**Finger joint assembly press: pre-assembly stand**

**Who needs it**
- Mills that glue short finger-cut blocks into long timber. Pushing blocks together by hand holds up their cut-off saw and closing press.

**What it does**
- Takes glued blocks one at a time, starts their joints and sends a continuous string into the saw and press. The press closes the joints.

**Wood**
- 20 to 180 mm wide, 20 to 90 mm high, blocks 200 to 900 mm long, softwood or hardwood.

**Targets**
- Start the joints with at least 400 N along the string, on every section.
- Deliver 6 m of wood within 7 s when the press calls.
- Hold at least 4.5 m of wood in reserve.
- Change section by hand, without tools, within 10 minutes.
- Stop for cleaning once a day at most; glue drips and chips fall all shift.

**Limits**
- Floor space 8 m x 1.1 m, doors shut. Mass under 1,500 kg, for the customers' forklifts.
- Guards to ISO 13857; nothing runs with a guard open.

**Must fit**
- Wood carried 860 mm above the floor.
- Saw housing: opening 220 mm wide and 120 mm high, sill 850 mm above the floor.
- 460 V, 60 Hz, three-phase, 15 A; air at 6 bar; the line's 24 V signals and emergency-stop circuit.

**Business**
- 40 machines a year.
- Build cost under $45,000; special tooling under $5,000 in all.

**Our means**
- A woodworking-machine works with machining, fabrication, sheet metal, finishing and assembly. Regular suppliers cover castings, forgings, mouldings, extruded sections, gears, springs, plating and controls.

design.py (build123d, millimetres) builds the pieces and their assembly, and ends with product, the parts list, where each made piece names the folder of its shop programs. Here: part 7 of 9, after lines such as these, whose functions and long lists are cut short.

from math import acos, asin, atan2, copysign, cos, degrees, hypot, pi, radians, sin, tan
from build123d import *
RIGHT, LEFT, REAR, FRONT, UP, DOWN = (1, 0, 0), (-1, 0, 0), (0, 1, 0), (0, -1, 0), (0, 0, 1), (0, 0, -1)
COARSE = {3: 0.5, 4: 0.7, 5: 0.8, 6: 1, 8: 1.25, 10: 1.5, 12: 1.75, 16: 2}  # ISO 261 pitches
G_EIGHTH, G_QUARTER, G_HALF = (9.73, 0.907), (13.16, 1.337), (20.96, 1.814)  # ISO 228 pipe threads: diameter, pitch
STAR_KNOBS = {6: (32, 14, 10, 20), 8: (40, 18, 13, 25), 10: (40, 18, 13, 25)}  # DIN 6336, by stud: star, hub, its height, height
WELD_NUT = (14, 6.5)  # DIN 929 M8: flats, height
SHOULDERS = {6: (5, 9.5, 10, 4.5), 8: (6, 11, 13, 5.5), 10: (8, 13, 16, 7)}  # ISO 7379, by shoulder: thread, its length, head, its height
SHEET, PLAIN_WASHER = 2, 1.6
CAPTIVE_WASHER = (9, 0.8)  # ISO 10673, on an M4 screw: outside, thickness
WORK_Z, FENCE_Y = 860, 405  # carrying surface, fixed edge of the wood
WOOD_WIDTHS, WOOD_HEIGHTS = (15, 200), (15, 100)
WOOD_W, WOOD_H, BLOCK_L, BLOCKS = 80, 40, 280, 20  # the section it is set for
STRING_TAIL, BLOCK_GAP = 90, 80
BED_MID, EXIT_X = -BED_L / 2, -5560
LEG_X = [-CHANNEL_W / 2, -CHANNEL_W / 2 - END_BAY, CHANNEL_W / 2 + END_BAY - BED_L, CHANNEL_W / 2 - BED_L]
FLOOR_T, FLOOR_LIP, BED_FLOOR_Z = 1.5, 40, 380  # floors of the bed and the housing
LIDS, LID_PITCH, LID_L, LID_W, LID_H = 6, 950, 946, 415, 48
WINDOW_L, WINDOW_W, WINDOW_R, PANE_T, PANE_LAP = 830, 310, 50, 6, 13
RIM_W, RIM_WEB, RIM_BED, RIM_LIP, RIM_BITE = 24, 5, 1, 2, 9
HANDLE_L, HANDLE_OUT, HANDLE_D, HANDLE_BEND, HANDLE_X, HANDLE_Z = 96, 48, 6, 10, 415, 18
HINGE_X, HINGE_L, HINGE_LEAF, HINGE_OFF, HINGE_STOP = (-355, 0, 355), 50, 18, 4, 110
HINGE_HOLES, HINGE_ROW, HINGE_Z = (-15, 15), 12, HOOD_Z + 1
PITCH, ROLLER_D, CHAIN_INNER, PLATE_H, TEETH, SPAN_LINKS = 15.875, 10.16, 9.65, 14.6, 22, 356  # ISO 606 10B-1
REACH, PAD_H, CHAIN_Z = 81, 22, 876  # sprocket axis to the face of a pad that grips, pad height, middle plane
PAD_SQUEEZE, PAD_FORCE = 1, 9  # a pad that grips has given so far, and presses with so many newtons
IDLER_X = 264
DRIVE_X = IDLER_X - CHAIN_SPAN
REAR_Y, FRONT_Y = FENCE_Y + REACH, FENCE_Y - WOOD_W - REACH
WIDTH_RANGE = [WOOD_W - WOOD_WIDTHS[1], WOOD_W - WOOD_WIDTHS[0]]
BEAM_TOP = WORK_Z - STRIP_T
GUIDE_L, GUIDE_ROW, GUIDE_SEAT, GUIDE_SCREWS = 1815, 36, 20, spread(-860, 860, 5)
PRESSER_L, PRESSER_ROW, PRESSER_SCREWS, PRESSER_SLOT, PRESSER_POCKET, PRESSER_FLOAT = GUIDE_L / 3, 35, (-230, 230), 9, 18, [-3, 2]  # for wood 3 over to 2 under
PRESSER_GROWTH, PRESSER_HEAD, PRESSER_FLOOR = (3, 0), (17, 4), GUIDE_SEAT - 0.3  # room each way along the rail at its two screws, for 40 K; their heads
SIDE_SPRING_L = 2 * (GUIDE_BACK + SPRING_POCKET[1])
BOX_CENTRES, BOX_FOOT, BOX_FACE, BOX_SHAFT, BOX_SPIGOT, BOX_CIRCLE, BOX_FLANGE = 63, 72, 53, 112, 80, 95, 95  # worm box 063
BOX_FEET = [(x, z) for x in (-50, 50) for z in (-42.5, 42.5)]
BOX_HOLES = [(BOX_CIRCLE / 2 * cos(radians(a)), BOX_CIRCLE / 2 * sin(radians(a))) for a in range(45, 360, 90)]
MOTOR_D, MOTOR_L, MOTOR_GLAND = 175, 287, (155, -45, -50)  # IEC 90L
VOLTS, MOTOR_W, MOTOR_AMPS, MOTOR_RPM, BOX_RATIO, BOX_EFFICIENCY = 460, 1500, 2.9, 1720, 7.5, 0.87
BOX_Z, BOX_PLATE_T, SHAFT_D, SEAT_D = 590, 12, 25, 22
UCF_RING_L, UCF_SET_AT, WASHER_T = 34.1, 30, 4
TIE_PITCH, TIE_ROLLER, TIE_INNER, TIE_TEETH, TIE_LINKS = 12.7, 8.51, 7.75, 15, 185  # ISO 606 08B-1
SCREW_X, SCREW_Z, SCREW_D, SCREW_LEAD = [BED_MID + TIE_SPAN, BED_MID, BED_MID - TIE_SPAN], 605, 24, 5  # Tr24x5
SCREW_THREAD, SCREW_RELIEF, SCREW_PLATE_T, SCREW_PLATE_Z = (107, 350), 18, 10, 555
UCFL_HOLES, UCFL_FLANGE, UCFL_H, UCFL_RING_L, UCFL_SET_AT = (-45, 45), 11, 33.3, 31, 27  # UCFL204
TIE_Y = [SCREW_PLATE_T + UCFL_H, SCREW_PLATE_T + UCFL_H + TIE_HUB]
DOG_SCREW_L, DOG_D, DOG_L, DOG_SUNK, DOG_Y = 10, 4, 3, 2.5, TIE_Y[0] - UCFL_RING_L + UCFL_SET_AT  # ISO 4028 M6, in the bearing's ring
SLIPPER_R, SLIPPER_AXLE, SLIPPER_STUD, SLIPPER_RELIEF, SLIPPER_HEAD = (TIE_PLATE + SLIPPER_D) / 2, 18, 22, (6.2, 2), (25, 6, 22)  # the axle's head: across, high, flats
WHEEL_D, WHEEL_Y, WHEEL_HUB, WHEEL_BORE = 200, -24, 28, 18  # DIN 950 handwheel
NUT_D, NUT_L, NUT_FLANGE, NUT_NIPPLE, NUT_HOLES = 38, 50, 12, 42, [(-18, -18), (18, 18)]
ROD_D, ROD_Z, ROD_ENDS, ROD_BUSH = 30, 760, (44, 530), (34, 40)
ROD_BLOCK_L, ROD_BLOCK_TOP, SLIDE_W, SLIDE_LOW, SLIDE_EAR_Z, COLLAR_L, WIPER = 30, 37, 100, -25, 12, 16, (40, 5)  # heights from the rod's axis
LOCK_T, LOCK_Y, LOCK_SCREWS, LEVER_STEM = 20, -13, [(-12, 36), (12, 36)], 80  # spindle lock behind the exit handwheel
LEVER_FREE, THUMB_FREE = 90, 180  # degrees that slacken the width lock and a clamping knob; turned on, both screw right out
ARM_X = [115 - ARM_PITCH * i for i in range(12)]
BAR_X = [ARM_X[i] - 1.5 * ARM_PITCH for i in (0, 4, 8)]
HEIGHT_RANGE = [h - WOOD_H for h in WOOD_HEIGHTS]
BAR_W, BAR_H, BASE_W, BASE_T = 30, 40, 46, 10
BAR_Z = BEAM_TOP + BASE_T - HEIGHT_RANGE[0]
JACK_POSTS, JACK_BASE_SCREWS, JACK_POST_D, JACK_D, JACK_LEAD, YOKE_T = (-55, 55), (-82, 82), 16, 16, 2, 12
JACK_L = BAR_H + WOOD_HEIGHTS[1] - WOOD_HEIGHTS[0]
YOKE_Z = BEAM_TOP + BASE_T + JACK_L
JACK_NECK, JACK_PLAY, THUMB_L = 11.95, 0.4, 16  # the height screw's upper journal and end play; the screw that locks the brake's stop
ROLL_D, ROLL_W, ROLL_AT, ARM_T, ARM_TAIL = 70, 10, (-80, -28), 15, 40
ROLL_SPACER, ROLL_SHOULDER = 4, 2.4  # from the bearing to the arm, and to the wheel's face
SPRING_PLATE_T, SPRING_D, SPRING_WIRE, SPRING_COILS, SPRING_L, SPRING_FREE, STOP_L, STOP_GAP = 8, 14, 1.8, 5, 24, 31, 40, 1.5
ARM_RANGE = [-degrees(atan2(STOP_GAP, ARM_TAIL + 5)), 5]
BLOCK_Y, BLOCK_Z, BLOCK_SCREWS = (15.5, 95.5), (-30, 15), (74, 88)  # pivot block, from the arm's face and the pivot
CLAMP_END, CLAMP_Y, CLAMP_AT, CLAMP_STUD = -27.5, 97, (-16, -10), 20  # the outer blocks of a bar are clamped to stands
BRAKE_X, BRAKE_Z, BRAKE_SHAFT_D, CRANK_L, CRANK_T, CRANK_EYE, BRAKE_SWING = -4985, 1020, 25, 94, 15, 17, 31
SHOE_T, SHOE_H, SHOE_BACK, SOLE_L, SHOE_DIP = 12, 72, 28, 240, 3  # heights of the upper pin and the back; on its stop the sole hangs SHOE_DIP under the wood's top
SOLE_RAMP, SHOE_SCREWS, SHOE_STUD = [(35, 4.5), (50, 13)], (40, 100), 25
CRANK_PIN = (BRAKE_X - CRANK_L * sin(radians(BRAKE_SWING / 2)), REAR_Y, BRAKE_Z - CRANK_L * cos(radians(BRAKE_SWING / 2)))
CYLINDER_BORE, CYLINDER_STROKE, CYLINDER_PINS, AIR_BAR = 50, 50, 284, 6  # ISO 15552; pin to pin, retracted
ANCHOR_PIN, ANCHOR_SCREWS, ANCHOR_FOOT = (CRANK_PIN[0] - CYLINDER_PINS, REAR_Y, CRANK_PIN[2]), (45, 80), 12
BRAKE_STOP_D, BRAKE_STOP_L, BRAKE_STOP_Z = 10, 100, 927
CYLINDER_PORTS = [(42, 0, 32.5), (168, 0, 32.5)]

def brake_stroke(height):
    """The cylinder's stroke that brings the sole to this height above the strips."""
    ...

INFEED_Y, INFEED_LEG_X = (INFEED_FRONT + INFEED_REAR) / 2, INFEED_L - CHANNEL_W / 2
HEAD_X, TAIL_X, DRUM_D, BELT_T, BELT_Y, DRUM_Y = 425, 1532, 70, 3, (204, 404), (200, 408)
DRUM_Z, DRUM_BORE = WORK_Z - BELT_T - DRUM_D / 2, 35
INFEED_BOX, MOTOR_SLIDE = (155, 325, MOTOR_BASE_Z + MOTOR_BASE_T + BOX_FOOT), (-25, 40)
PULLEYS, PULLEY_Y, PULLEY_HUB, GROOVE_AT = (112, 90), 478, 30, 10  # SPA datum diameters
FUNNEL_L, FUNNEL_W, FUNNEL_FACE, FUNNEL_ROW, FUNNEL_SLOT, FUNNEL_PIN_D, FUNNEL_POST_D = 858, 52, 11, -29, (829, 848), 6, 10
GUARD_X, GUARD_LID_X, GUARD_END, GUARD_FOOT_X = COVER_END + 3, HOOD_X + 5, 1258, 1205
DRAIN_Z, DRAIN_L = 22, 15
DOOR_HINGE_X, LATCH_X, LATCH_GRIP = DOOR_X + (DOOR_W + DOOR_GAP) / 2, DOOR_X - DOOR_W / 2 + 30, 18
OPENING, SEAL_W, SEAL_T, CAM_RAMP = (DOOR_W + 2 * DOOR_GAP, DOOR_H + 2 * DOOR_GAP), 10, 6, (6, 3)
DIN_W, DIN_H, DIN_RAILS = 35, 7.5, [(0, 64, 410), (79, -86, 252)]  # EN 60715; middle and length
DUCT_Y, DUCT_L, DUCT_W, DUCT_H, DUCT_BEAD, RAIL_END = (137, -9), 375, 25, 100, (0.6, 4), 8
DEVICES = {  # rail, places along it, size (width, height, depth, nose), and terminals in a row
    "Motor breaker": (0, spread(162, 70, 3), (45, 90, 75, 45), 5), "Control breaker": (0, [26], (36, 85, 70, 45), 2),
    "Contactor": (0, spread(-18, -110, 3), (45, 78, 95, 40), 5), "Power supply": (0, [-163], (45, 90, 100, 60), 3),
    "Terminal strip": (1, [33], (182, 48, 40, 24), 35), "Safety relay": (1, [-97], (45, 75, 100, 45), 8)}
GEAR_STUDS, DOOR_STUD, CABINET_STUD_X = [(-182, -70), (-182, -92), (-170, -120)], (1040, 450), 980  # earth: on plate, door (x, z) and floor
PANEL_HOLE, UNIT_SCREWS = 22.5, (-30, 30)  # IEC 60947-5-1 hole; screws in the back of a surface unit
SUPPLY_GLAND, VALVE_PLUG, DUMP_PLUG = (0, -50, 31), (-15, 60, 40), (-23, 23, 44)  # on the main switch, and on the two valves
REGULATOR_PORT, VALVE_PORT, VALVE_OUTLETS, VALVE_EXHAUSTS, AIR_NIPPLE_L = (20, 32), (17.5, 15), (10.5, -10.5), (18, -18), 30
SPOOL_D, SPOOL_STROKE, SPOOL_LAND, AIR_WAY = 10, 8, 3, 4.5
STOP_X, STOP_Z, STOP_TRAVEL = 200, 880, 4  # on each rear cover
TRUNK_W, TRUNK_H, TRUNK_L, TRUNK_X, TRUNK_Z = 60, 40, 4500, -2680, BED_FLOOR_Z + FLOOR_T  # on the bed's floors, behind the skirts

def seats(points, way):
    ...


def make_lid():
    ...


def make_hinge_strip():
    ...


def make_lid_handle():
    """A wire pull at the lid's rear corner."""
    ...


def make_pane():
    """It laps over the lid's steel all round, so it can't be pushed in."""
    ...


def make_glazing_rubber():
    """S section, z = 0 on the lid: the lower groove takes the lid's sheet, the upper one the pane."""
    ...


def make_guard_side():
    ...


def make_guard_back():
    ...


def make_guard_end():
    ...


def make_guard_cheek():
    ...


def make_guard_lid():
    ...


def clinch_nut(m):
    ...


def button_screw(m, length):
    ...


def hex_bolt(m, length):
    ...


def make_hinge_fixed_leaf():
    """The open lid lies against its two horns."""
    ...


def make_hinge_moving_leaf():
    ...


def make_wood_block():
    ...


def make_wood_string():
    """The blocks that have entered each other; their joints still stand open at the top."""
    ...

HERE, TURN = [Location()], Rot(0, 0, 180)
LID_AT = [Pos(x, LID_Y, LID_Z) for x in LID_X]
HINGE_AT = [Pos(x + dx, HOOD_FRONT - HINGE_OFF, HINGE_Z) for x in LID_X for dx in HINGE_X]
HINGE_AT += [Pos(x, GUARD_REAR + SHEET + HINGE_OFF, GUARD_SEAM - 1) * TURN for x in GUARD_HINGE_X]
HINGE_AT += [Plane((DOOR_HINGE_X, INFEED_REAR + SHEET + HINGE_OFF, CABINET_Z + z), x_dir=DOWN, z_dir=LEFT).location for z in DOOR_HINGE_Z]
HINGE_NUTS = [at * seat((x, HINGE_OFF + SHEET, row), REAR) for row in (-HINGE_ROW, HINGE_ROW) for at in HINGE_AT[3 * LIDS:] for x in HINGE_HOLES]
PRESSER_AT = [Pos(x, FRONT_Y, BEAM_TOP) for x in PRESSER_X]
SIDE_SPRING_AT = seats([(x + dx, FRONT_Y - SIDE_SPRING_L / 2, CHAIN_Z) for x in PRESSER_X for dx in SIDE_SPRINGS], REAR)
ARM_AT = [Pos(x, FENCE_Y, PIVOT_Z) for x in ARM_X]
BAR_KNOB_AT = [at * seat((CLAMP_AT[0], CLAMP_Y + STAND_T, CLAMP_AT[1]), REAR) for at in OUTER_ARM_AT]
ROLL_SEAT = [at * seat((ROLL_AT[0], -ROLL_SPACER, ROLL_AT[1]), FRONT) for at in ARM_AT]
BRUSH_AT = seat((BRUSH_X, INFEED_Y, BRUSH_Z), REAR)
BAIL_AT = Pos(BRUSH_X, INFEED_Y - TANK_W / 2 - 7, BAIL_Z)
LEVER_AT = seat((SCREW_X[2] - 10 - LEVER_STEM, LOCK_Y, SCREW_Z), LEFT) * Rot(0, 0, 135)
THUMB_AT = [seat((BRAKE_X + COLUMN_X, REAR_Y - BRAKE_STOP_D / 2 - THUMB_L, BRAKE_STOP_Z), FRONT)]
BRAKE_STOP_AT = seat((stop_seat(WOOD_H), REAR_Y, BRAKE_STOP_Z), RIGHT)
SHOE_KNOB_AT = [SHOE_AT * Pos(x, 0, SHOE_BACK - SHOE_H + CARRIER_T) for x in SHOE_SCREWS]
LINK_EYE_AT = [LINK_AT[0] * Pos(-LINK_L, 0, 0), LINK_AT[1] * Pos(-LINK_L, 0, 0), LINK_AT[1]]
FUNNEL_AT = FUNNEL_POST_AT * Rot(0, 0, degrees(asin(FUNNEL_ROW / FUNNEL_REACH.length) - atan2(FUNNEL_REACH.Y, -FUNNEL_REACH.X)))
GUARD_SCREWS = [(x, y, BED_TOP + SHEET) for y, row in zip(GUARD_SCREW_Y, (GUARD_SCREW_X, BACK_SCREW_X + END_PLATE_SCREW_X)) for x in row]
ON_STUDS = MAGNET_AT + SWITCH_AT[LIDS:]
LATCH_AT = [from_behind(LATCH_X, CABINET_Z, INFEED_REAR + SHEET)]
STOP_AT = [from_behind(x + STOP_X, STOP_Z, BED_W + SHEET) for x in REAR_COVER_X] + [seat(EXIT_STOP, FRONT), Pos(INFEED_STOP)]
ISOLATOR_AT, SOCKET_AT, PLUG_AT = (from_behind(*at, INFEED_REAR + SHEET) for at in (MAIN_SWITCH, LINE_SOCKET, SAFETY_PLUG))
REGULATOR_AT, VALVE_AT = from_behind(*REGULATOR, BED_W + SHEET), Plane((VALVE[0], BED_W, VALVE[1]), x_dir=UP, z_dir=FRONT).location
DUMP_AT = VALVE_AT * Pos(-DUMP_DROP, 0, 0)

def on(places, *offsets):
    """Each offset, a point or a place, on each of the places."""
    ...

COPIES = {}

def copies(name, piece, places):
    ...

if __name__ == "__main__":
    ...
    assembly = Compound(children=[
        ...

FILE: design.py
        *copies("Hinge nut", clinch_nut(4), HINGE_NUTS),  # Hinge nut
        *copies("Lid", make_lid(), LID_AT),  # Lid
        *copies("Hinge strip", make_hinge_strip(), LID_AT),  # Hinge strip
        *copies("Lid handle", make_lid_handle(), on(LID_AT, (HANDLE_X, LID_W / 2, HANDLE_Z))),  # Lid handle
        *copies("Glazing rubber", make_glazing_rubber(), on(LID_AT, (0, 0, LID_H))),  # Glazing rubber
        *copies("Pane", make_pane(), on(LID_AT, (0, 0, LID_H + RIM_BED + PANE_T / 2))),  # Pane
        *copies("Hinge fixed leaf", make_hinge_fixed_leaf(), HINGE_AT),  # Hinge fixed leaf
        *copies("Hinge moving leaf", make_hinge_moving_leaf(), HINGE_AT),  # Hinge moving leaf
        *copies("Fixed leaf screw", button_screw(4, 8), on(HINGE_AT, *seats([(x, 2, -HINGE_ROW) for x in HINGE_HOLES], FRONT))),  # Fixed leaf screw
        *copies("Moving leaf screw", button_screw(4, 8), on(HINGE_AT, *seats([(x, 2, HINGE_ROW) for x in HINGE_HOLES], FRONT))),  # Moving leaf screw
        *copies("Guard side", make_guard_side(), HERE),  # Guard side
        *copies("Guard back", make_guard_back(), HERE),  # Guard back
        *copies("Guard end", make_guard_end(), [(GUARD_END, 0, 0)]),  # Guard end
        *copies("Guard cheek", make_guard_cheek(), [(GUARD_X, 0, 0)]),  # Guard cheek
        *copies("Guard lid", make_guard_lid(), HERE),  # Guard lid
        *copies("Guard screw", hex_bolt(6, 10), GUARD_SCREWS),  # Guard screw

        *copies("Wood string", make_wood_string(), [(STRING_TAIL, FENCE_Y - WOOD_W, WORK_Z)]),  # Wood string
        *copies("Wood block", make_wood_block(), [(STRING_TAIL + BLOCK_GAP + BLOCK_L, FENCE_Y - WOOD_W, WORK_Z)]),  # Wood block
    ])

    def every(*names):
        return [copy for name in names for copy in COPIES[name]]

    def some(name, *numbers):
        return [f"{name}-{n}" for n in numbers]

    def share(i, parts, *names):
        """The i-th of so many equal shares of each piece's copies, counted from 1."""
        return [copy for name in names for copy in COPIES[name][(i - 1) * len(COPIES[name]) // parts:i * len(COPIES[name]) // parts]]

    def numbers(name):
        return range(1, len(COPIES[name]) + 1)

    def spot(at, point=(0, 0, 0)):
        """A point of a placed piece, in the machine's frame."""
        return [round(v, 3) for v in (at * Pos(point)).position]

    def heading(at, way=UP):
        return [round(b - a, 3) for a, b in zip(spot(at), spot(at, way))]

    # ---- Pieces
    GREY, RED, PRIMER, ZINC, BLACK, RUBBER = "#748ba1 paint", "#ec2d34 paint", "#2b292d paint", "zinc steel", "blackened steel", "black rubber"
    S235, DC01, C45, STAINLESS, IRON, BRASS = "mild steel S235", "steel DC01", "steel C45", "stainless steel 304", "cast iron", "brass C360"
    pieces = {}

    def made(material, finish, *names):
        pieces.update({name: {"folder": name.lower().replace(" ", "_"), "material": material, "finish": finish} for name in names})

    def bought(what, finish, *names, **words):
        pieces.update({name: {"bought": what, **({"finish": finish} if finish else {}), **words} for name in names})

    def threaded(names, male, size, length, way=None, starts=((0, 0, 0),)):
        """A size is a coarse metric one, or (diameter, pitch). Male threads run down from the seat and female ones up, unless a way is given."""
        d, pitch = size if isinstance(size, tuple) else (size, COARSE[size])
        run = Vector(way or (DOWN if male else UP)) * length
        for name in names:
            pieces[name].setdefault("threads", []).extend(
                {"male": male, "d": d, "pitch": pitch, "from": list(start), "to": list(Vector(start) + run)} for start in starts)

    made(S235, GREY, "Front top rail", "Rear top rail", "Entry leg", "Leg", "End low rail", "Middle low rail", "Low tie", "Cross member", "Post",
         "Short post", "Screw plate", "Cover strip", "Skirt lug", "Housing hoop", "Jack lug", "Foot plate", "Foot stem", "Infeed flange",
         "Infeed front rail", "Infeed rear rail", "Infeed front sill", "Infeed rear sill", "Infeed leg", "Infeed tie", "Infeed cross member",
         "Motor base", "Shelf gusset", "Shelf", "Fixed beam", "Sliding beam", "Beam pad", "Beam cap", "Bearing plate", "Drive web", "Gearbox plate",
         "Nut hanger", "Conveyor side", "Fence side", "Fence", "Brake base", "Brake column", "Brake cheek", "Gusset foot", "Slipper bracket", "Anchor foot",
         "Cylinder anchor", "Rib seat", "Link boss", "Screw roof", "Keeper rail", "Tensioner bracket", "Motor roof")
    made(S235, ZINC, "Bar stand", "Carrier lug", "Shoe carrier", "Carrier pin")
    made(DC01, ZINC, "Width rule", "Stop scale")
    made(C45, ZINC, "Slipper axle")
    made(S235, RED, "Width pointer")
    made(DC01, GREY, "Infeed end panel", "Entry skirt", "Middle skirt", "Exit skirt", "Recess ledge", "Recess cheek", "Back panel", "Drive housing",
         "Drive housing back", "Chain tray", "Chain tray end", "Infeed panel", "Infeed back panel", "Belt guard", "Belt guard floor", "Infeed floor",
         "Cabinet", "Cabinet door", "Door frame", "Wash tank", "Tank end", "Entry floor", "Middle floor", "Exit floor", "Housing floor", "Infeed bulkhead",
         "Stop bracket")
    made(DC01, RED, "Entry cover", "Entry cheek", "First middle cover", "Second middle cover", "Exit cover", "Raised cover", "Raised cheek",
         "Rear cover", "Exit end plate", "Exit top", "Entry end plate", "Lid", "Guard side", "Guard back", "Guard end", "Guard cheek", "Guard lid",
         "Drive guard", "Idler guard", "Pulley guard", "Exit collar")
    made(S235, RED, "Hinge rail", "Hood end bar", "Hinge strip", "Lid handle")
    made(S235, PRIMER, "Lid rail", "Hood rib", "Rib foot")  # under the covers, the hood frame stays in its dark primer
    made(DC01, PRIMER, "Hood baffle")
    made(S235, "chrome", "Support strip", "Brake shoe")
    made(S235, ZINC, "Tension slide", "End washer", "Sprocket spacer", "Conveyor spacer", "Slider plate", "Bearing cap",
         "Tail roller", "Tracking block", "Brake lever", "Brake link", "Crank spacer", "Funnel post")
    made(S235, BLACK, "Rod block", "Rod roof", "Clamp block", "Pedestal", "Slide block", "Jack base", "Jack yoke", "Spring plate", "Pivot block", "Roller arm", "Brake crank",
         "Spindle lock", "Roller bar")
    made("structural steel S355", ZINC, "Brake shaft")
    made(C45, BLACK, "Drive sprocket", "Idler sprocket")
    made(C45, "steel", "Drive shaft", "Idler axle", "Head roller", "Tail axle", "Pulley shaft", "Handwheel screw", "Middle screw", "Height screw")
    made(C45, "chrome", "Guide rod", "Jack post")
    made("bronze CuSn12", "bronze", "Width nut")
    made(STAINLESS, "stainless steel", "Brush axle", "Funnel guide", "Squeegee bar")
    made("spring steel", ZINC, "Arm spring", "Side spring")
    made("UHMW-PE", "green plastic", "Chain guide", "Return guide", "Pressure rail", "Chain slipper")
    made("rubber PU", RUBBER, "Squeegee")
    made("PA6 cast", "white plastic", "Hold down wheel", "Brush block")
    made("PC", "clear", "Pane")
    made("galvanised steel DX51D", ZINC, "Mounting plate")
    made("FR4", "green plastic", "Interface board")

    bought(f"finger-cut pine block {WOOD_W} x {WOOD_H} x {BLOCK_L}", "pine", "Wood block", material="pine", prop=True)
    bought(f"string of finger-cut pine blocks {WOOD_W} x {WOOD_H} x {BLOCKS * BLOCK_L}", "pine", "Wood string", material="pine", prop=True)

    gearmotor = (f"three-phase motor IEC 90L, {MOTOR_W / 1000} kW {VOLTS} V 60 Hz {MOTOR_RPM} rpm, with a flat spring-applied brake of 7 N m "
                 f"under its fan cowl, its rectifier in the terminal box, and worm gearbox 063, {BOX_RATIO}:1")
    bought(gearmotor, "#8d979e paint", "Gearmotor", grams=24000)
    bought(gearmotor, "steel", "Gearmotor output", grams=640)
    bought(f"roller chain 10B-1, {2 * SPAN_LINKS + TEETH} links and clip, with extended pins and hollow polyurethane gripper pads, {PAD_FORCE} N at {PAD_SQUEEZE} mm",
           RUBBER, "Feed chain", grams=16000)
    bought(f"roller chain 08B-1, {2 * TIE_LINKS + TIE_TEETH + 1} links", BLACK, "Tie chain", grams=3400)
    bought(f"sprocket 08B-1, {TIE_TEETH} teeth, bore 20 keyed", BLACK, "Tie sprocket", material=C45)
    bought("conveyor belt, black PVC, 200 x 3 x 2434, with a recessed spiral lace and hinge pin", RUBBER, "Infeed belt", material="rubber")
    bought("V-belt SPA 1307", RUBBER, "V belt", material="rubber")
    bought(f"V pulley SPA {PULLEYS[0]}, one groove, bore {SEAT_D} keyed", BLACK, "Motor pulley", material=IRON)
    bought(f"V pulley SPA {PULLEYS[1]}, one groove, bore 18 keyed", BLACK, "Roller pulley", material=IRON)
    bought(f"handwheel DIN 950 {WHEEL_D} with grip, bore {WHEEL_BORE} keyed", "black paint", "Handwheel", material=IRON)
    bought("star knob DIN 6336 63, bore 12", "black plastic", "Star knob", material="bakelite")
    bought(f"adjustable clamp lever 63, M8 x {LEVER_STEM}, with brass tip", "black paint", "Clamp lever", grams=95)
    bought(f"knurled thumb screw DIN 464 M6 x {THUMB_L}, with brass tip", BLACK, "Thumb screw", material=S235)
    bought("flange bearing unit UCF205", BLACK, "Drive bearing housing", material=IRON)
    bought("flange bearing unit UCF205", BLACK, "Drive bearing ring", material="bearing steel 100Cr6")
    bought("flange bearing unit UCFL204", BLACK, "Screw bearing housing", material=IRON)
    bought("flange bearing unit UCFL204", BLACK, "Screw bearing ring", material="bearing steel 100Cr6")
    for series in ("6204", "6004"):
        bought(f"BEARING {series}", None, f"Inner ring {series}", f"Outer ring {series}")
    bought(f"sealed ball bearing 608-2RS, its inner ring extended by {ROLL_SPACER} on one side", "steel", "Inner ring 608", "Outer ring 608", material="bearing steel 100Cr6")
    for name, sizes in (("Slide bush", "30 x 34 x 40"), ("Bar bush", "16 x 20 x 40"), ("Arm bush", "10 x 12 x 15"), ("Link bush", "10 x 12 x 15"),
                        ("Brake bush", "25 x 28 x 10"), ("Lever bush", "20 x 23 x 25")):
        bought(f"plain bush {sizes}", "bronze", name, material="sintered bronze")
    bought("rod wiper 30 x 40 x 5, metal-cased", RUBBER, "Rod wiper", material="rubber NBR")
    bought("grease nipple DIN 71412 A M6", ZINC, "Grease nipple", material=S235)
    bought("circlip DIN 472 47 x 1.75", BLACK, "Idler circlip", material="spring steel", flexible=True)
    bought("hexagon weld nut DIN 929 M8", GREY, "Shelf nut", material=S235)
    bought("weld-on half coupling G1/2", GREY, "Drain socket", material=S235)
    bought("screw plug DIN 908 G1/2 with bonded seal", "brass", "Drain plug", material=BRASS)
    bought("set collar DIN 705 A 30", BLACK, "Stop collar", material=C45)
    bought("roller brush 178 x 196, nylon bristles, bore 20", "black plastic", "Brush", grams=900)
    bought("weld-on chest handle 100", GREY, "Handle plate", "Handle bail", material=S235)

    bought(f"butt hinge {HINGE_L} x {2 * HINGE_LEAF}, free-swinging, with a stop at {HINGE_STOP} degrees", "stainless steel", "Hinge fixed leaf", "Hinge moving leaf", material=STAINLESS)
    bought(f"glazing rubber, S section for {SHEET} and {PANE_T} mm", RUBBER, "Glazing rubber", material="rubber EPDM")

    air_cylinder = f"air cylinder ISO 15552 {CYLINDER_BORE} x {CYLINDER_STROKE} with rear clevis and rod fork"
    air_valve = "solenoid valve 5/2 G1/4, spring return, 24 V 3 W"
    bought(air_cylinder, "aluminium", "Brake cylinder", grams=1200)
    bought(air_cylinder, "chrome", "Brake cylinder rod", grams=700)
    bought(air_valve, "aluminium", "Solenoid valve", grams=220)
    bought(air_valve, "aluminium", "Solenoid valve spool", grams=5)
    dump_valve = "soft-start and dump solenoid valve 3/2 G1/4, normally closed, 24 V 3 W, with pressure switch 1 to 6 bar, make contact 2 A"
    bought(dump_valve, "aluminium", "Dump valve", grams=380)
    bought(dump_valve, "aluminium", "Dump valve spool", grams=5)
    bought(f"long hexagon double nipple G1/4, {AIR_NIPPLE_L} between shoulders", "brass", "Air nipple", material=BRASS)
    bought("filter-regulator G1/4, 0.5 to 10 bar, with gauge and lockable shut-off", "aluminium", "Filter regulator", grams=400)
    bought("quick-coupling nipple DN 7.2, G1/4", "brass", "Air inlet", material=BRASS)
    bought("push-in fitting G1/4 for hose 8", "nickel", "Air fitting", material=BRASS)
    bought("push-in swivel elbow G1/4 for hose 8", "nickel", "Air elbow", material=BRASS)
    bought("one-way exhaust throttle G1/4, swivel push-in for hose 8", "nickel", "Throttle", material=BRASS)
    bought("sintered silencer G1/8", "bronze", "Silencer", material="sintered bronze")

    isolator = "enclosed main switch, three poles, 20 A 690 V, lockable"
    stop_button = "emergency stop button 22, latching, two break contacts, M12 plug, 24 V"
    bought(isolator, "yellow plastic", "Main switch", grams=300)
    bought(isolator, "red plastic", "Main switch knob", grams=25)
    bought(stop_button, "yellow plastic", "Stop button", grams=35)
    bought(stop_button, "red plastic", "Stop button head", grams=15)
    bought("quarter-turn latch 22, square 8", "chrome", "Latch housing", grams=28)
    bought("quarter-turn latch 22, square 8", "chrome", "Latch insert", grams=18)
    bought("flat latch cam 44, square 8", ZINC, "Latch cam", material=S235)
    bought("panel nut M22x1.5", ZINC, "Panel nut", material=S235)
    bought("coded magnetic safety switch 36 x 26 x 13, two contacts, on within 5 mm, M8 plug, 24 V", "black plastic", "Lid switch", "Dock switch", grams=25)
    bought("coded magnet 36 x 26 x 13, for mounting at right angles", "black plastic", "Lid magnet", grams=25)
    bought("laser photoelectric sensor with background suppression and on-delay, 200 mm, PNP, M8 plug, 24 V", "black plastic", "Photo sensor", grams=15)
    bought("motor circuit breaker, three poles and an auxiliary make contact, 2.5 to 4 A, 690 V", "light grey plastic", "Motor breaker", grams=280)
    bought("circuit breaker, two poles, C 2 A, 480 V", "light grey plastic", "Control breaker", grams=220)
    bought("contactor, three poles and a break contact, 12 A 690 V, coil 24 V 5 W", "light grey plastic", "Contactor", grams=480)
    bought("power supply 200 to 500 V in, 24 V 60 W", "aluminium", "Power supply", grams=450)
    bought("safety relay, two channels, three safety contacts, monitored reset, 24 V 2 W", "yellow plastic", "Safety relay", grams=200)
    bought("push-in terminal strip, 33 x 4 mm2, 800 V, four of them earth, with two partition plates and a comb for 0 V", "grey plastic", "Terminal strip", grams=230)
    for name, (_, _, length) in zip(("Power rail", "Signal rail"), DIN_RAILS):
        bought(f"DIN rail 35 x 7.5, {length} long", ZINC, name, material=S235)
    bought(f"slotted wiring duct {DUCT_W} x {DUCT_H}, {DUCT_L} long", "grey plastic", "Wiring duct", grams=75)
    bought(f"cover for wiring duct {DUCT_W}, {DUCT_L} long", "grey plastic", "Duct cover", grams=20)
    bought(f"self-adhesive foam strip {SEAL_W} x {SEAL_T}", RUBBER, "Door seal", material="EPDM foam")
    bought(f"steel cable trunking {TRUNK_W} x {TRUNK_H} with divider, {TRUNK_L} long", ZINC, "Cable tray", material=S235)
    bought(f"snap-on steel lid for cable trunking {TRUNK_W}, {TRUNK_L} long", ZINC, "Tray lid", material=S235)
    bought(f"clip-on edge guard with a steel core, for sheet of {FLOOR_T}, {TRUNK_W} long", RUBBER, "Edge guard", material="rubber EPDM")
    bought("panel socket M12, eight poles, with leads, 30 V 2 A", "nickel", "Line socket", grams=20)
    bought("panel plug M12, eight poles, with leads, 30 V 2 A", "nickel", "Safety plug", grams=20)
    bought("cable gland M20x1.5, 7 to 13", "grey plastic", "Supply gland", grams=10)
    bought("cable gland M16x1.5, 4.5 to 10", "grey plastic", "Large gland", grams=7)
    bought("cable gland M12x1.5, 3.5 to 7", "grey plastic", "Small gland", grams=4)
    bought("lock nut M16x1.5", "nickel", "Large gland nut", material=BRASS)
    bought("lock nut M12x1.5", "nickel", "Small gland nut", material=BRASS)
    for name, sizes in (("Flange grommet", "40 x 50, groove 4"), ("Rail grommet", "12 x 20, groove 4"),
                        ("Hose grommet", "10 x 14, groove 2"), ("End plate grommet", "10 x 14, groove 2")):
        bought(f"grommet {sizes}", RUBBER, name, material="rubber EPDM")

    for name, sizes in (("Gearbox key", "8 x 7 x 80"), ("Hub key", "6 x 6 x 25"), ("Screw key", "6 x 6 x 20")):
        bought(f"parallel key DIN 6885 A {sizes}", "steel", name, material=C45)
    bought("grooved clevis pin 12 x 65", ZINC, "Clevis pin", material=C45)
    bought("grooved clevis pin 16 x 37", ZINC, "Fork pin", material=C45)
    bought("spring pin ISO 8752 4 x 26", BLACK, "Cross pin", material="spring steel")
    bought("spring pin ISO 8752 8 x 50", BLACK, "Crank pin", material="spring steel")
    for d, length, *names in ((10, ARM_T + 1, "Shoulder screw", "Link screw"), (6, STOP_L, "Stop screw")):
        bought(f"shoulder screw ISO 7379 {d} x {length}, M{SHOULDERS[d][0]}", BLACK, *names, material="alloy steel 42CrMo4")
        threaded(names, True, *SHOULDERS[d][:2])
    bought("hexagon flange bolt DIN 6921 M12 x 25", GREY, "Foot bolt", material="bolt steel 23MnB4")
    bought(f"shoulder screw 8 x {GUIDE_SEAT}, M6, with a wide flat head of {PRESSER_HEAD[0]}", BLACK, "Pressure rail screw", material="alloy steel 42CrMo4")
    threaded(["Pressure rail screw"], True, *SHOULDERS[8][:2])
    for name, m, length, grams in (("Brake stop", BRAKE_STOP_D, BRAKE_STOP_L, 85), ("Bar knob", 8, CLAMP_STUD, 30), ("Shoe knob", 6, SHOE_STUD, 18)):
        bought(f"star knob screw DIN 6336 {STAR_KNOBS[m][0]}, M{m} x {length}", BLACK, name, grams=grams)
        threaded([name], True, m, length)
    bought(f"ISO2338 {FUNNEL_PIN_D}x12", "steel", "Funnel pin")
    bought("button head screw M4 x 12 with captive washer", "stainless steel", "Dock switch screw", material=STAINLESS)
    bought("ISO4017 M6x20", "stainless steel", "Squeegee screw", material=STAINLESS)
    bought("flanged button head screw ISO 7380-2 M6 x 30", ZINC, "Guide screw", material="bolt steel 23MnB4")
    bought(f"dog point set screw ISO 4028 M6 x {DOG_SCREW_L}", BLACK, "Ring set screw", material="alloy steel 42CrMo4")
    bought("ISO4762 M8x35", BLACK, "Brush block screw", material=STAINLESS)
    bought("ISO7089 M8", "stainless steel", "Brush block washer", material=STAINLESS)
    bought("ISO7040 M8", "stainless steel", "Brush block nut", material=STAINLESS)
    bought("heavy washer DIN 6340 M8", BLACK, "Idler washer", material=C45)
    bought("shaft end washer 6.4 x 25 x 2", ZINC, "Hub washer", material=S235)
    bought("spacer washer 5.3 x 15 x 2", ZINC, "Cover shim", material=S235)
    bought("retaining washer (E-clip) for a groove of 15, to DIN 6799", BLACK, "Carrier clip", material="spring steel")
    bought("toothed lock washer M6, 12 x 1.2", ZINC, "Earth washer", material="spring steel")
    for name, m, length in (("End bolt", 8, 20), ("Hub bolt", 6, 16)):
        bought(f"serrated hexagon flange bolt DIN 6921 M{m} x {length}", ZINC, name, material="bolt steel 23MnB4")
        threaded([name], True, m, length)
    for finish, standards in {
        None: {
            "ISO4017 M10x60": ["Tension bolt"], "ISO4017 M10x25": ["Drive bearing bolt"], "ISO4017 M10x20": ["Screw bearing bolt"],
            "ISO4017 M8x60": ["Tracking screw"], "ISO4017 M8x25": ["Gearbox bolt"],
            "ISO4017 M8x20": ["Brake bolt", "Slide bolt"],
            "ISO4017 M6x10": ["Guard screw", "Latch screw", "Earth bolt"],
            "ISO4762 M8x70": ["Pedestal screw"], "ISO4762 M8x35": ["Slide block screw"], "ISO4762 M8x25": ["Yoke screw", "Rib screw"],
            "ISO4762 M8x20": ["Rod block screw", "Conveyor screw"], "ISO4762 M6x65": ["Pivot block screw"],
            "ISO4762 M6x30": ["Nut screw", "Tracking block screw", "Spindle lock screw"],
            "ISO4762 M3x20": ["Sensor screw"], "ISO4762 M3x6": ["Board screw"],
            "ISO10642 M8x20": ["Axle screw", "Post screw", "Jack base screw"], "ISO10642 M6x20": ["Strip screw"],
            "ISO7380 M8x30": ["Spacer screw"], "ISO7380 M8x20": ["Wheel screw"], "ISO7380 M8x16": ["Stand screw", "Idler screw"], "ISO7380 M5x12": ["Cap screw"],
            "ISO7380 M4x8": ["Fixed leaf screw", "Moving leaf screw", "Rail screw"], "ISO7380 M5x16": ["Keeper screw"],
            "ISO4026 M8x8": ["Rod set screw"], "ISO4026 M6x6": ["Drive set screw"],
            "ISO4032 M10": ["Tension locknut"], "ISO4032 M8": ["Tracking locknut"], "ISO4032 M6": ["Earth nut"],
            "ISO7040 M8": ["Slipper nut", "Flange nut"], "ISO10511 M4": ["Switch nut"],
            "DIN6799 8": ["Funnel clip"], "DIN6799 9": ["Clevis clip"], "DIN6799 12": ["Fork clip"], "CLINCH M5": ["Cover nut", "Tray nut"], "CLINCH M4": ["Hinge nut"],
            "STANDOFF M6x12": ["Plate standoff"], "STANDOFF M3x10": ["Board standoff"], "STUD M6x16": ["Earth stud"], "STUD M4x15": ["Switch stud"]},
        GREY: {"ISO4017 M12x60": ["Levelling bolt"], "ISO4017 M12x100": ["Long levelling bolt"]},
        BLACK: {
            "ISO7380 M8x20": ["Flange screw", "Shelf screw"],
            "ISO7380 M6x10": ["Motor roof screw", "Rule screw", "Skirt screw", "Back panel screw", "Housing screw", "Infeed panel screw", "Infeed back screw", "Rear cover screw",
                              "Plate screw", "Floor screw", "Drive guard screw"],
            "ISO7380 M5x10": ["Cover screw", "Hood screw", "Belt guard screw", "End plate screw", "Pulley guard screw", "Unit screw", "Tray screw"]},
        "stainless steel": {"ISO7380 M4x12": ["Switch screw"]},
    }.items():
        for standard, names in standards.items():
            bought(standard, finish, *names)

    threaded(["Handwheel screw", "Middle screw"], True, (SCREW_D, SCREW_LEAD), SCREW_THREAD[1] - SCREW_THREAD[0], UP, [(0, 0, SCREW_THREAD[0])])
    threaded(["Width nut"], False, (SCREW_D, SCREW_LEAD), NUT_L)
    threaded(["Height screw"], True, JACK_D, JACK_L - JACK_PLAY, UP)
    threaded(["Roller bar"], False, JACK_D, BAR_H)
    threaded(["Gearmotor"], False, 8, 15, DOWN, [(u, v, BOX_FACE) for u, v in BOX_HOLES])
    threaded(["Gearmotor"], False, 8, 18, REAR, [(u, -BOX_FOOT, v) for u, v in BOX_FEET])
    threaded(["Gearmotor"], False, (16, 1.5), 9, UP, [MOTOR_GLAND])
    threaded(["Clamp lever"], True, 8, LEVER_STEM)
    threaded(["Thumb screw"], True, 6, THUMB_L)
    threaded(["Slipper axle"], True, 8, SLIPPER_STUD - SLIPPER_RELIEF[1], DOWN, [(0, 0, -SLIPPER_RELIEF[1])])
    threaded(["Guide screw"], True, 6, 30)
    threaded(["Dock switch screw"], True, 4, 12 - CAPTIVE_WASHER[1])
    threaded(["Shelf nut"], False, 8, WELD_NUT[1])
    threaded(["Ring set screw"], True, 6, DOG_SCREW_L - DOG_L)
    threaded(["Screw bearing ring"], False, 6, 4.5, REAR, [(0, -14.5, UCFL_SET_AT)])
    threaded(["Drive bearing ring"], False, 6, 4.5, REAR, [(0, -17, UCF_SET_AT)])
    threaded(["Stop collar"], False, 8, 7.5, REAR, [(0, -22.5, COLLAR_L / 2)])
    threaded(["Grease nipple"], True, 6, 5.5)
    threaded(["Foot bolt"], True, 12, 25)
    threaded(["Drain socket"], False, G_HALF, DRAIN_L)
    threaded(["Drain plug"], True, G_HALF, 14)
    threaded(["Brake cylinder"], False, G_QUARTER, 12.5, DOWN, CYLINDER_PORTS)
    threaded(["Filter regulator", "Solenoid valve", "Dump valve", "Main switch"], False, 5, 9, UP, [(0, y, 0) for y in UNIT_SCREWS])
    for way in (RIGHT, LEFT):
        threaded(["Filter regulator"], False, G_QUARTER, 12.5, way, [(-way[0] * REGULATOR_PORT[0], 0, REGULATOR_PORT[1])])
    threaded(["Solenoid valve"], False, G_QUARTER, 11.5, RIGHT, [(-VALVE_PORT[0], 0, VALVE_PORT[1])])
    threaded(["Solenoid valve"], False, G_QUARTER, 11.5, LEFT, [(VALVE_PORT[0], y, VALVE_PORT[1]) for y in VALVE_OUTLETS])
    threaded(["Solenoid valve"], False, G_EIGHTH, 8.5, RIGHT, [(-VALVE_PORT[0], y, VALVE_PORT[1]) for y in VALVE_EXHAUSTS])
    for size, length, way, y in ((G_QUARTER, 11.5, LEFT, 0), (G_QUARTER, 11.5, RIGHT, VALVE_OUTLETS[1]), (G_EIGHTH, 8.5, RIGHT, VALVE_OUTLETS[0])):
        threaded(["Dump valve"], False, size, length, way, [(-way[0] * VALVE_PORT[0], y, VALVE_PORT[1])])
    for way, z in ((DOWN, 0), (UP, AIR_NIPPLE_L)):
        threaded(["Air nipple"], True, G_QUARTER, 8, way, [(0, 0, z)])
    threaded(["Air inlet", "Air fitting", "Air elbow", "Throttle"], True, G_QUARTER, 8)
    threaded(["Silencer"], True, G_EIGHTH, 6)
    for name, m in (("Supply gland", 20), ("Large gland", 16), ("Small gland", 12)):
        threaded([name], True, (m, 1.5), 8)
    threaded(["Large gland nut"], False, (16, 1.5), 4)
    threaded(["Small gland nut"], False, (12, 1.5), 4)
    threaded(["Line socket", "Safety plug"], True, (16, 1.5), 10)
    threaded(["Line socket"], False, (12, 1), 9, UP, [(0, 0, 5)])
    threaded(["Main switch"], False, (20, 1.5), 9, REAR, [SUPPLY_GLAND])
    threaded(["Stop button"], True, (22, 1.5), 14)
    threaded(["Latch housing"], True, (22, 1.5), LATCH_GRIP)
    threaded(["Latch insert"], False, 6, 12, UP, [(0, 0, -LATCH_GRIP - 3.5)])
    threaded(["Panel nut"], False, (22, 1.5), 5)

    # ---- Joins
    def joined(how, firsts, seconds):
        """Copy by copy; the shorter list's copies each take an equal share of the other's."""
        count = max(len(firsts), len(seconds))
        return [[firsts[i * len(firsts) // count], seconds[i * len(seconds) // count], how] for i in range(count)]

    def to_each(how, host, *names):
        return [join for name in names for join in joined(how, every(name), every(host))]

    legs, floors = every("Entry leg", "Leg"), every("Entry floor", "Middle floor", "Exit floor")
    joins = [  # MIG welds; stitched on sheet
        *to_each("weld", "Front top rail", "Screw plate", "Slipper bracket", "Tensioner bracket", "Cover strip", "Cross member"),
        *to_each("weld", "Rear top rail", "Rib seat"),
        *joined("weld", legs[::2] + some("Post", 1, 2) + ["Housing hoop-2"], every("Front top rail")),
        *joined("weld", legs[1::2] + every("Cross member") + some("Post", 3, 4, 5) + ["Housing hoop-2"], every("Rear top rail")),
        *joined("weld", every("Skirt lug"), legs[::2]), *joined("weld", every("Jack lug"), legs + every("Infeed leg")),
        *joined("weld", legs[-2:], ["Housing hoop-1"]), *joined("weld", legs[-2:] + ["Housing hoop-1"], every("Housing floor")),
        ["Short post-1", "Screw plate-2", "weld"], *to_each("weld", "Foot plate", "Foot stem"),
        *to_each("weld", "Infeed flange", "Infeed front rail", "Infeed front sill", "Infeed rear rail", "Infeed rear sill"),
        *joined("weld", every("Infeed front rail", "Infeed front sill", "Infeed rear rail", "Infeed rear sill"), every("Infeed leg")),
        *[join for host in ("Infeed tie", "Infeed end panel", "Infeed bulkhead") for join in to_each("weld", host, "Infeed leg")],
        *to_each("weld", "Infeed front rail", "Infeed cross member"), *to_each("weld", "Infeed rear rail", "Infeed cross member"),
        *to_each("weld", "Motor base", "Infeed front sill", "Infeed rear sill"),
        *to_each("weld", "Shelf", "Shelf gusset"), *to_each("weld", "Gusset foot", "Shelf gusset"), *to_each("weld", "Infeed leg", "Shelf nut"),
        *[join for name in ("Beam cap", "Bearing plate") for join in joined("weld", every(name), every("Fixed beam", "Sliding beam"))],
        *to_each("weld", "Bearing plate", "Drive web"), *to_each("weld", "Gearbox plate", "Drive web"), *to_each("weld", "Sliding beam", "Nut hanger"),
        *to_each("weld", "Brake column", "Brake base", "Brake cheek"), *to_each("weld", "Brake shaft", "Brake lever"), ["Link boss-1", "Brake cheek-1", "weld"],
        *to_each("weld", "Nut hanger", "Screw roof"), *to_each("weld", "Fence", "Stop bracket"), ["Funnel pin-1", "Idler guard-2", "weld"],
        *to_each("weld", "Anchor foot", "Cylinder anchor"), *to_each("weld", "Slider plate", "Conveyor spacer"),
        *to_each("weld", "Rod block", "Rod roof"), *to_each("weld", "Fixed beam", "Beam pad"), ["Fence-1", "Fence side-1", "weld"],
        *to_each("weld", "Carrier lug", "Shoe carrier", "Carrier pin"), ["Width pointer-1", every("Hood rib")[-1], "weld"],
        *to_each("weld", "Wash tank", "Tank end", "Handle plate", "Drain socket"),
        *[join for name in ("Recess ledge", "Recess cheek") for join in joined("weld", every(name), every("Entry skirt", "Exit skirt"))],
        *to_each("weld", "Chain tray", "Chain tray end"), *to_each("weld", "Belt guard", "Belt guard floor"),
        *to_each("weld", "Infeed back panel", "Cabinet", "Door frame"),
        *to_each("weld", "Entry cover", "Entry cheek"), *to_each("weld", "Raised cover", "Raised cheek"),
        *[join for host in ("Hinge rail", "Lid rail") for join in to_each("weld", host, "Hood rib", "Hood end bar", "Exit end plate")],
        *to_each("weld", "Hood baffle", "Lid rail", "Hood end bar"),
        *to_each("weld", "Hood rib", "Rib foot"), *to_each("weld", "Exit end plate", "Exit collar"), *to_each("weld", "Lid", "Hinge strip", "Lid handle"),
        *to_each("weld", "Guard side", "Guard end", "Guard cheek"), *to_each("weld", "Guard end", "Guard back"),

        # Bought bushes, pins, rings and clinch parts have their interference as sold, and are drawn at nominal size
        *joined("press", every("Cover nut")[:4], every("Entry cover", "First middle cover", "Second middle cover", "Exit cover")),
        *joined("press", every("Cover nut")[4:8], every("Infeed back panel")), *joined("press", every("Cover nut")[8:], every("Entry end plate")),
        *joined("press", every("Hinge nut"), every("Guard back", "Infeed back panel", "Guard lid", "Cabinet door")),
        *joined("press", every("Slide bush", "Rod wiper"), every("Slide block") * 4),
        *to_each("press", "Roller bar", "Bar bush"), *to_each("press", "Roller arm", "Arm bush"), *to_each("press", "Brake cheek", "Brake bush"),
        *to_each("press", "Brake lever", "Lever bush"), *to_each("press", "Brake link", "Link bush"),
        ["Funnel post-1", "Conveyor side-1", "press"],
        *to_each("press", "Hold down wheel", "Outer ring 608"), *joined("press", every("Outer ring 6204"), every("Idler sprocket", "Conveyor side", "Fence side")),
        *joined("press", share(1, 2, "Inner ring 6204"), every("Idler axle")), *joined("press", share(2, 2, "Inner ring 6204"), every("Head roller")),
        *to_each("press", "Tail roller", "Outer ring 6004"), *to_each("press", "Tail axle", "Inner ring 6004"),
        *joined("press", every("Cross pin"), every("Height screw", "Brush axle")), *to_each("press", "Brake shaft", "Crank pin"),
        *to_each("press", "Cabinet", "Plate standoff"), *to_each("press", "Mounting plate", "Board standoff"),
        *joined("press", every("Earth stud"), every("Mounting plate") * len(GEAR_STUDS) + every("Cabinet door", "Cabinet")),
        *joined("press", every("Switch stud"), every("Lid", "Guard lid", "Guard side")),

        *to_each("snap", "Clevis pin", "Clevis clip"), *to_each("snap", "Fork pin", "Fork clip"), *to_each("snap", "Carrier pin", "Carrier clip"),
        *to_each("snap", "Cable tray", "Tray lid"), *joined("press", every("Tray nut"), floors),
        *joined("clamp", every("Edge guard"), every("Entry floor", "Housing floor")),
        *to_each("snap", "Idler sprocket", "Idler circlip"), *to_each("snap", "Funnel post", "Funnel clip"), *to_each("snap", "Wiring duct", "Duct cover"),
        *[join for name, (rail, *_) in DEVICES.items() for join in to_each("snap", ("Power rail", "Signal rail")[rail], name)],
        ["Door seal-1", "Door frame-1", "glue"], ["Wash tank-1", "Shelf-1", "rests"]]
    for side, posts in ((1, ["Post-1", "Short post-1", "Post-2"]), (2, some("Post", 3, 4, 5))):
        row, (first, last) = legs[side - 1::2], share(side, 2, "End low rail")
        bays = [first, f"Middle low rail-{side}", last]
        joins += joined("weld", every("Low tie"), row) + joined("weld", posts, bays)
        for ends in (row[:-1], row[1:]):
            joins += joined("weld", bays, ends) + joined("weld", floors, ends)

    # ---- What moves
    bodies, joints, stops, couples, springs = {"frame": every("Front top rail")}, [], [], [], []

    def moves(name, kind, carrier, at, axis, members, travel=None, meets=(), **words):
        """A body and its joint. meets: the pairs of copies that stop it at the two ends of its travel."""
        bodies[name] = members
        joints.append({"name": name, "type": kind, "on": carrier, "moves": name, "at": at, "axis": axis, **({"range": travel} if travel else {}), **words})
        stops.extend({"joint": name, "at": end, "between": pair} for end, pair in zip(travel or (), meets) if pair)

    def follows(follower, drive, between, **words):
        couples.append({"follows": follower, "drive": drive, "between": between, **words})

    def turns(travel, lead):
        """Degrees of a right-hand screw that move its nut so far."""
        return -360 * travel / lead

    def handwheel(i):
        return [f"{name}-{i}" for name in ("Handwheel", "Handwheel screw", "Sprocket spacer", "Hub washer", "Hub bolt")]

    def screw_parts(i, sprockets, *keys):
        return share(i, 3, "Screw bearing ring", "Ring set screw") + some("Tie sprocket", *sprockets) + some("Screw key", *sprockets, *keys)

    screw_axes = [(x, TIE_Y[0], SCREW_Z) for x in SCREW_X]
    moves("entry handwheel", "hinge", "frame", screw_axes[0], REAR, handwheel(1) + screw_parts(1, [1], 5),
          [turns(end, SCREW_LEAD) for end in WIDTH_RANGE[::-1]], after={"width lock": LEVER_FREE})
    moves("middle screw", "hinge", "frame", screw_axes[1], REAR, every("Middle screw") + screw_parts(2, [2, 3]))
    moves("exit handwheel", "hinge", "frame", screw_axes[2], REAR, handwheel(2) + screw_parts(3, [4], 6), holds_by=["Clamp lever-1", "Handwheel screw-2"])
    moves("width lock", "screw", "frame", spot(LEVER_AT), LEFT, every("Clamp lever"), [0, LEVER_FREE], pitch=COARSE[8])
    moves("width", "slide", "frame", (LEG_X[0], FRONT_Y, ROD_Z), REAR,
          every("Sliding beam", "Slide block", "Slide bush", "Rod wiper", "Grease nipple", "Slide block screw", "Nut hanger", "Screw roof", "Width nut",
                "Nut screw", "Return guide", "Pressure rail screw", "Side spring", "Funnel pin", "Motor roof", "Motor roof screw", "Width rule", "Rule screw")
          + share(3, 3, "Guide screw")
          + share(2, 2, "Beam cap", "Bearing plate", "Drive web", "Gearbox plate", "Support strip", "Strip screw",
                  "Feed chain", "Drive bearing housing", "Drive bearing bolt", "Tension slide", "Slide bolt", "Tension bolt",
                  "Tension locknut", "Idler axle", "Axle screw", "Idler washer", "Idler screw", "Idler guard", "Drive guard", "Drive guard screw")
          + share(2, 3, "Gearmotor", "Gearbox bolt") + ["Inner ring 6204-2", "Large gland-5"],
          WIDTH_RANGE, [["Slide block-1", "Rod block-1"], ["Slide block-1", "Stop collar-1"]])
    follows("middle screw", "entry handwheel", some("Tie sprocket", 2, 1), belt="Tie chain-1")
    follows("exit handwheel", "middle screw", some("Tie sprocket", 4, 3), belt="Tie chain-2")
    for i, (drive, screw) in enumerate((("entry handwheel", "Handwheel screw-1"), ("middle screw", "Middle screw-1"), ("exit handwheel", "Handwheel screw-2")), 1):
        follows("width", drive, [f"Width nut-{i}", screw], ratio=1 / turns(1, SCREW_LEAD))

    moves("funnel", "hinge", "frame", spot(FUNNEL_AT), UP, every("Funnel guide"))
    for i, at in enumerate(PRESSER_AT, 1):
        moves(f"pressure rail {i}", "slide", "width", spot(at, (0, PRESSER_ROW, CHAIN_Z - BEAM_TOP)), REAR, [f"Pressure rail-{i}"], PRESSER_FLOAT,
              [[f"Pressure rail-{i}", f"Pressure rail screw-{2 * i}"]] * 2, holds_by="load")
    springs += [{"copy": f"Side spring-{i}", "from": ["width", spot(at)], "to": [f"pressure rail {(i + 1) // 2}", spot(at, (0, 0, SIDE_SPRING_L))]}
                for i, at in enumerate(SIDE_SPRING_AT, 1)]

    def gearbox_shaft(i, *further_ends):
        ends = [copy for name in ("End washer", "End bolt") for copy in some(name, i, *further_ends)]
        return [f"Hub key-{i}", *share(i, 3, "Gearmotor output", "Gearbox key"), *ends]

    for i, (side, carrier, axis, y) in enumerate((("rear", "frame", DOWN, REAR_Y), ("front", "width", UP, FRONT_Y)), 1):
        moves(f"{side} chain", "hinge", carrier, (DRIVE_X, y, CHAIN_Z), axis,
              share(i, 2, "Drive shaft", "Drive sprocket", "Drive bearing ring", "Drive set screw") + gearbox_shaft(i))
        moves(f"{side} idler", "hinge", carrier, (IDLER_X, y, CHAIN_Z), axis, share(i, 2, "Idler sprocket", "Idler circlip") + [f"Outer ring 6204-{i}"])
        follows(f"{side} idler", f"{side} chain", share(i, 2, "Idler sprocket", "Drive sprocket"), ratio=1, belt=f"Feed chain-{i}")

    for i, x in enumerate(BAR_X, 1):
        moves(f"height knob {i}", "hinge", "frame", (x, REAR_Y, YOKE_Z), UP, share(i, 3, "Height screw", "Star knob") + [f"Cross pin-{i}"],
              [turns(end, JACK_LEAD) for end in HEIGHT_RANGE[::-1]], after={f"height lock {n}": THUMB_FREE for n in (2 * i - 1, 2 * i)})
        moves(f"roller bar {i}", "slide", "frame", (x, REAR_Y, BAR_Z), UP,
              share(i, 3, "Roller bar", "Bar bush", "Spring plate", "Pivot block", "Clamp block", "Pivot block screw", "Shoulder screw", "Stop screw", "Arm spring",
                    "Keeper rail", "Keeper screw"),
              HEIGHT_RANGE, [share(i, 3, "Roller bar", "Jack base"), share(i, 3, "Roller bar", "Jack yoke")], holds_by=share(2 * i, 6, "Bar knob", "Bar stand"))
        follows(f"roller bar {i}", f"height knob {i}", share(i, 3, "Roller bar", "Height screw"), ratio=1 / turns(1, JACK_LEAD))
    for i, at in enumerate(BAR_KNOB_AT, 1):
        moves(f"height lock {i}", "screw", f"roller bar {(i + 1) // 2}", spot(at), REAR, [f"Bar knob-{i}"], [0, THUMB_FREE], pitch=COARSE[8])
    for i, (at, wheel) in enumerate(zip(ARM_AT, ROLL_SEAT), 1):
        bar = f"roller bar {(i + 3) // 4}"
        moves(f"arm {i}", "hinge", bar, spot(at), REAR, share(i, len(ARM_X), "Roller arm", "Arm bush", "Inner ring 608", "Wheel screw"),
              ARM_RANGE, [[f"Roller arm-{i}", f"Stop screw-{i}"]], holds_by="load")
        moves(f"wheel {i}", "hinge", f"arm {i}", spot(wheel), REAR, [f"Hold down wheel-{i}", f"Outer ring 608-{i}"])
        springs.append({"copy": f"Arm spring-{i}", "from": [bar, spot(at, (ARM_TAIL, ARM_T / 2, BLOCK_Z[0]))],
                        "to": [f"arm {i}", spot(at, (ARM_TAIL, ARM_T / 2, BLOCK_Z[0] + SPRING_L))]})

    lever_eye, link_eye, link_root = (spot(at) for at in LINK_EYE_AT)
    stop_range = [turns(brake_stroke(WOOD_H - SHOE_DIP) - stroke, COARSE[BRAKE_STOP_D]) for stroke in (brake_stroke(WOOD_HEIGHTS[1] - SHOE_DIP), CYLINDER_STROKE)]
    moves("brake lever", "hinge", "frame", (BRAKE_X, REAR_Y, BRAKE_Z), REAR,
          every("Brake lever", "Brake shaft", "Brake crank", "Crank spacer", "Crank pin", "Lever bush"))
    moves("carrier", "hinge", "brake lever", lever_eye, REAR, every("Carrier lug", "Shoe carrier", "Carrier pin", "Carrier clip") + ["Link screw-1"])
    moves("shoe", "slide", "carrier", spot(SHOE_KNOB_AT[0]), REAR, every("Brake shoe"), [way / 2 for way in WIDTH_RANGE], [["Shoe knob-1", "Shoe carrier-1"]] * 2,
          after={f"shoe lock {i}": THUMB_FREE for i in numbers("Shoe knob")}, holds_by=["Shoe knob-1", "Shoe carrier-1"])
    for i, at in enumerate(SHOE_KNOB_AT, 1):
        moves(f"shoe lock {i}", "screw", "shoe", spot(at), UP, [f"Shoe knob-{i}"], [0, THUMB_FREE], pitch=COARSE[6])
    moves("brake link", "hinge", "frame", link_root, REAR, every("Brake link", "Link bush"))
    moves("brake stop", "screw", "frame", spot(BRAKE_STOP_AT), RIGHT, every("Brake stop"), stop_range, pitch=COARSE[BRAKE_STOP_D],
          after={"stop lock": THUMB_FREE}, holds_by=["Thumb screw-1", "Brake stop-1"])
    moves("stop lock", "screw", "frame", spot(THUMB_AT[0]), FRONT, ["Thumb screw-1"], [0, THUMB_FREE], pitch=COARSE[6])
    moves("cylinder", "hinge", "frame", ANCHOR_PIN, REAR, every("Brake cylinder", "Throttle", "Clevis pin", "Clevis clip"))
    moves("brake", "slide", "cylinder", CRANK_PIN, RIGHT, every("Brake cylinder rod", "Fork pin", "Fork clip"), [0, CYLINDER_STROKE],
          after={"stop lock": THUMB_FREE, "brake stop": stop_range[1]})
    for name, at, spool in (("valve", VALVE_AT, "Solenoid valve spool"), ("dump valve", DUMP_AT, "Dump valve spool")):
        moves(name, "slide", "frame", spot(at, (0, 0, VALVE_PORT[1])), heading(at, FRONT), every(spool), [0, SPOOL_STROKE])

    moves("infeed", "hinge", "frame", INFEED_BOX, FRONT, every("Pulley shaft", "Motor pulley") + gearbox_shaft(3, 4))
    moves("head roller", "hinge", "frame", (HEAD_X, INFEED_Y, DRUM_Z), FRONT,
          every("Head roller", "Roller pulley") + some("Inner ring 6204", 3, 4) + ["Hub key-4"] + share(3, 3, "Hub washer", "Hub bolt"))
    moves("tail roller", "hinge", "frame", (TAIL_X, INFEED_Y, DRUM_Z), FRONT, every("Tail roller", "Outer ring 6004"))
    moves("brush", "hinge", "frame", spot(BRUSH_AT), REAR, every("Brush", "Brush axle") + ["Cross pin-4"])
    moves("bail", "hinge", "frame", spot(BAIL_AT), LEFT, every("Handle bail"), slack=True)
    follows("head roller", "infeed", every("Roller pulley", "Motor pulley"), belt="V belt-1")
    follows("tail roller", "head roller", every("Tail roller", "Head roller"), belt="Infeed belt-1")

    def hinged(name, hinges, members, **words):
        """A lid or door with the moving leaves of its hinges. A lid lies shut by its weight, and leans open past centre on the hinges' stops."""
        n = hinges[(len(hinges) - 1) // 2]
        leaves = [copy for i in hinges for copy in share(i, len(HINGE_AT), "Hinge moving leaf", "Moving leaf screw")]
        moves(name, "hinge", "frame", spot(HINGE_AT[n - 1]), heading(HINGE_AT[n - 1], RIGHT), members + leaves, [0, HINGE_STOP],
              [None, [members[0], f"Hinge fixed leaf-{n}"]], **words)

    def magnet(i):
        return [f"Lid magnet-{i}", *share(i, len(ON_STUDS), "Switch stud", "Switch nut")]

    lid_hinges, guard_hinges, door_hinges = numbers("Hinge fixed leaf")[:-4], numbers("Hinge fixed leaf")[-4:-2], numbers("Hinge fixed leaf")[-2:]
    for i in numbers("Lid"):
        hinged(f"lid {i}", lid_hinges[3 * i - 3:3 * i], share(i, LIDS, "Lid", "Hinge strip", "Lid handle", "Glazing rubber", "Pane") + magnet(i))
    hinged("guard lid", guard_hinges, every("Guard lid") + share(3, 4, "Hinge nut") + magnet(LIDS + 1))
    hinged("door", door_hinges, every("Cabinet door", "Latch housing") + ["Panel nut-6", "Earth stud-4", "Earth washer-4", "Earth nut-4"] + share(4, 4, "Hinge nut"),
           after={"latch": 90})
    moves("latch", "hinge", "door", spot(LATCH_AT[0]), REAR, every("Latch insert", "Latch cam", "Latch screw"), [0, 90], holds_by=every("Latch housing", "Latch insert"))
    moves("main switch", "hinge", "frame", spot(ISOLATOR_AT, (0, 0, 60)), REAR, every("Main switch knob"), [0, 90], holds_by=every("Main switch", "Main switch knob"))
    for i, at in enumerate(STOP_AT, 1):
        moves(f"stop {i}", "slide", "frame", spot(at), heading(at, DOWN), [f"Stop button head-{i}"], [0, STOP_TRAVEL], holds_by=[f"Stop button-{i}", f"Stop button head-{i}"])

    way_out = STRING_TAIL + BLOCK_GAP + 2 * BLOCK_L - EXIT_X
    moves("string", "slide", "frame", (0, FENCE_Y, WORK_Z), LEFT, every("Wood string"), [0, way_out], loose=True)
    moves("block", "slide", "frame", (BLOCK_L, FENCE_Y, WORK_Z), LEFT, every("Wood block"), [0, way_out], loose=True, after={"string": way_out})

    # ---- Order of assembly. Weldments are painted before anything is fitted to them. Screws on the beams, drives, bearings, hold-downs and
    # brake that have no lock nut or lock washer are set with thread-locker. Pedestals and rod blocks are shimmed in line; no shims are drawn
    def put(members, way=None, travel=50):
        return {"put": members, **({"from": way, "travel": travel} if way else {})}

    def led(members, *path):
        return {"put": members, "path": path}

    def in_turn(way, travel, names, i=1, parts=1):
        """Piece after piece from one side: all their copies, or a share of them."""
        return [put(share(i, parts, name), way, travel) for name in names]

    def aside(name, *steps):
        return {"group": name, "steps": steps}

    def unit(name, way, travel, *steps):
        """Built aside, then fitted."""
        return [aside(name, *steps), put([f"@{name}"], way, travel)]
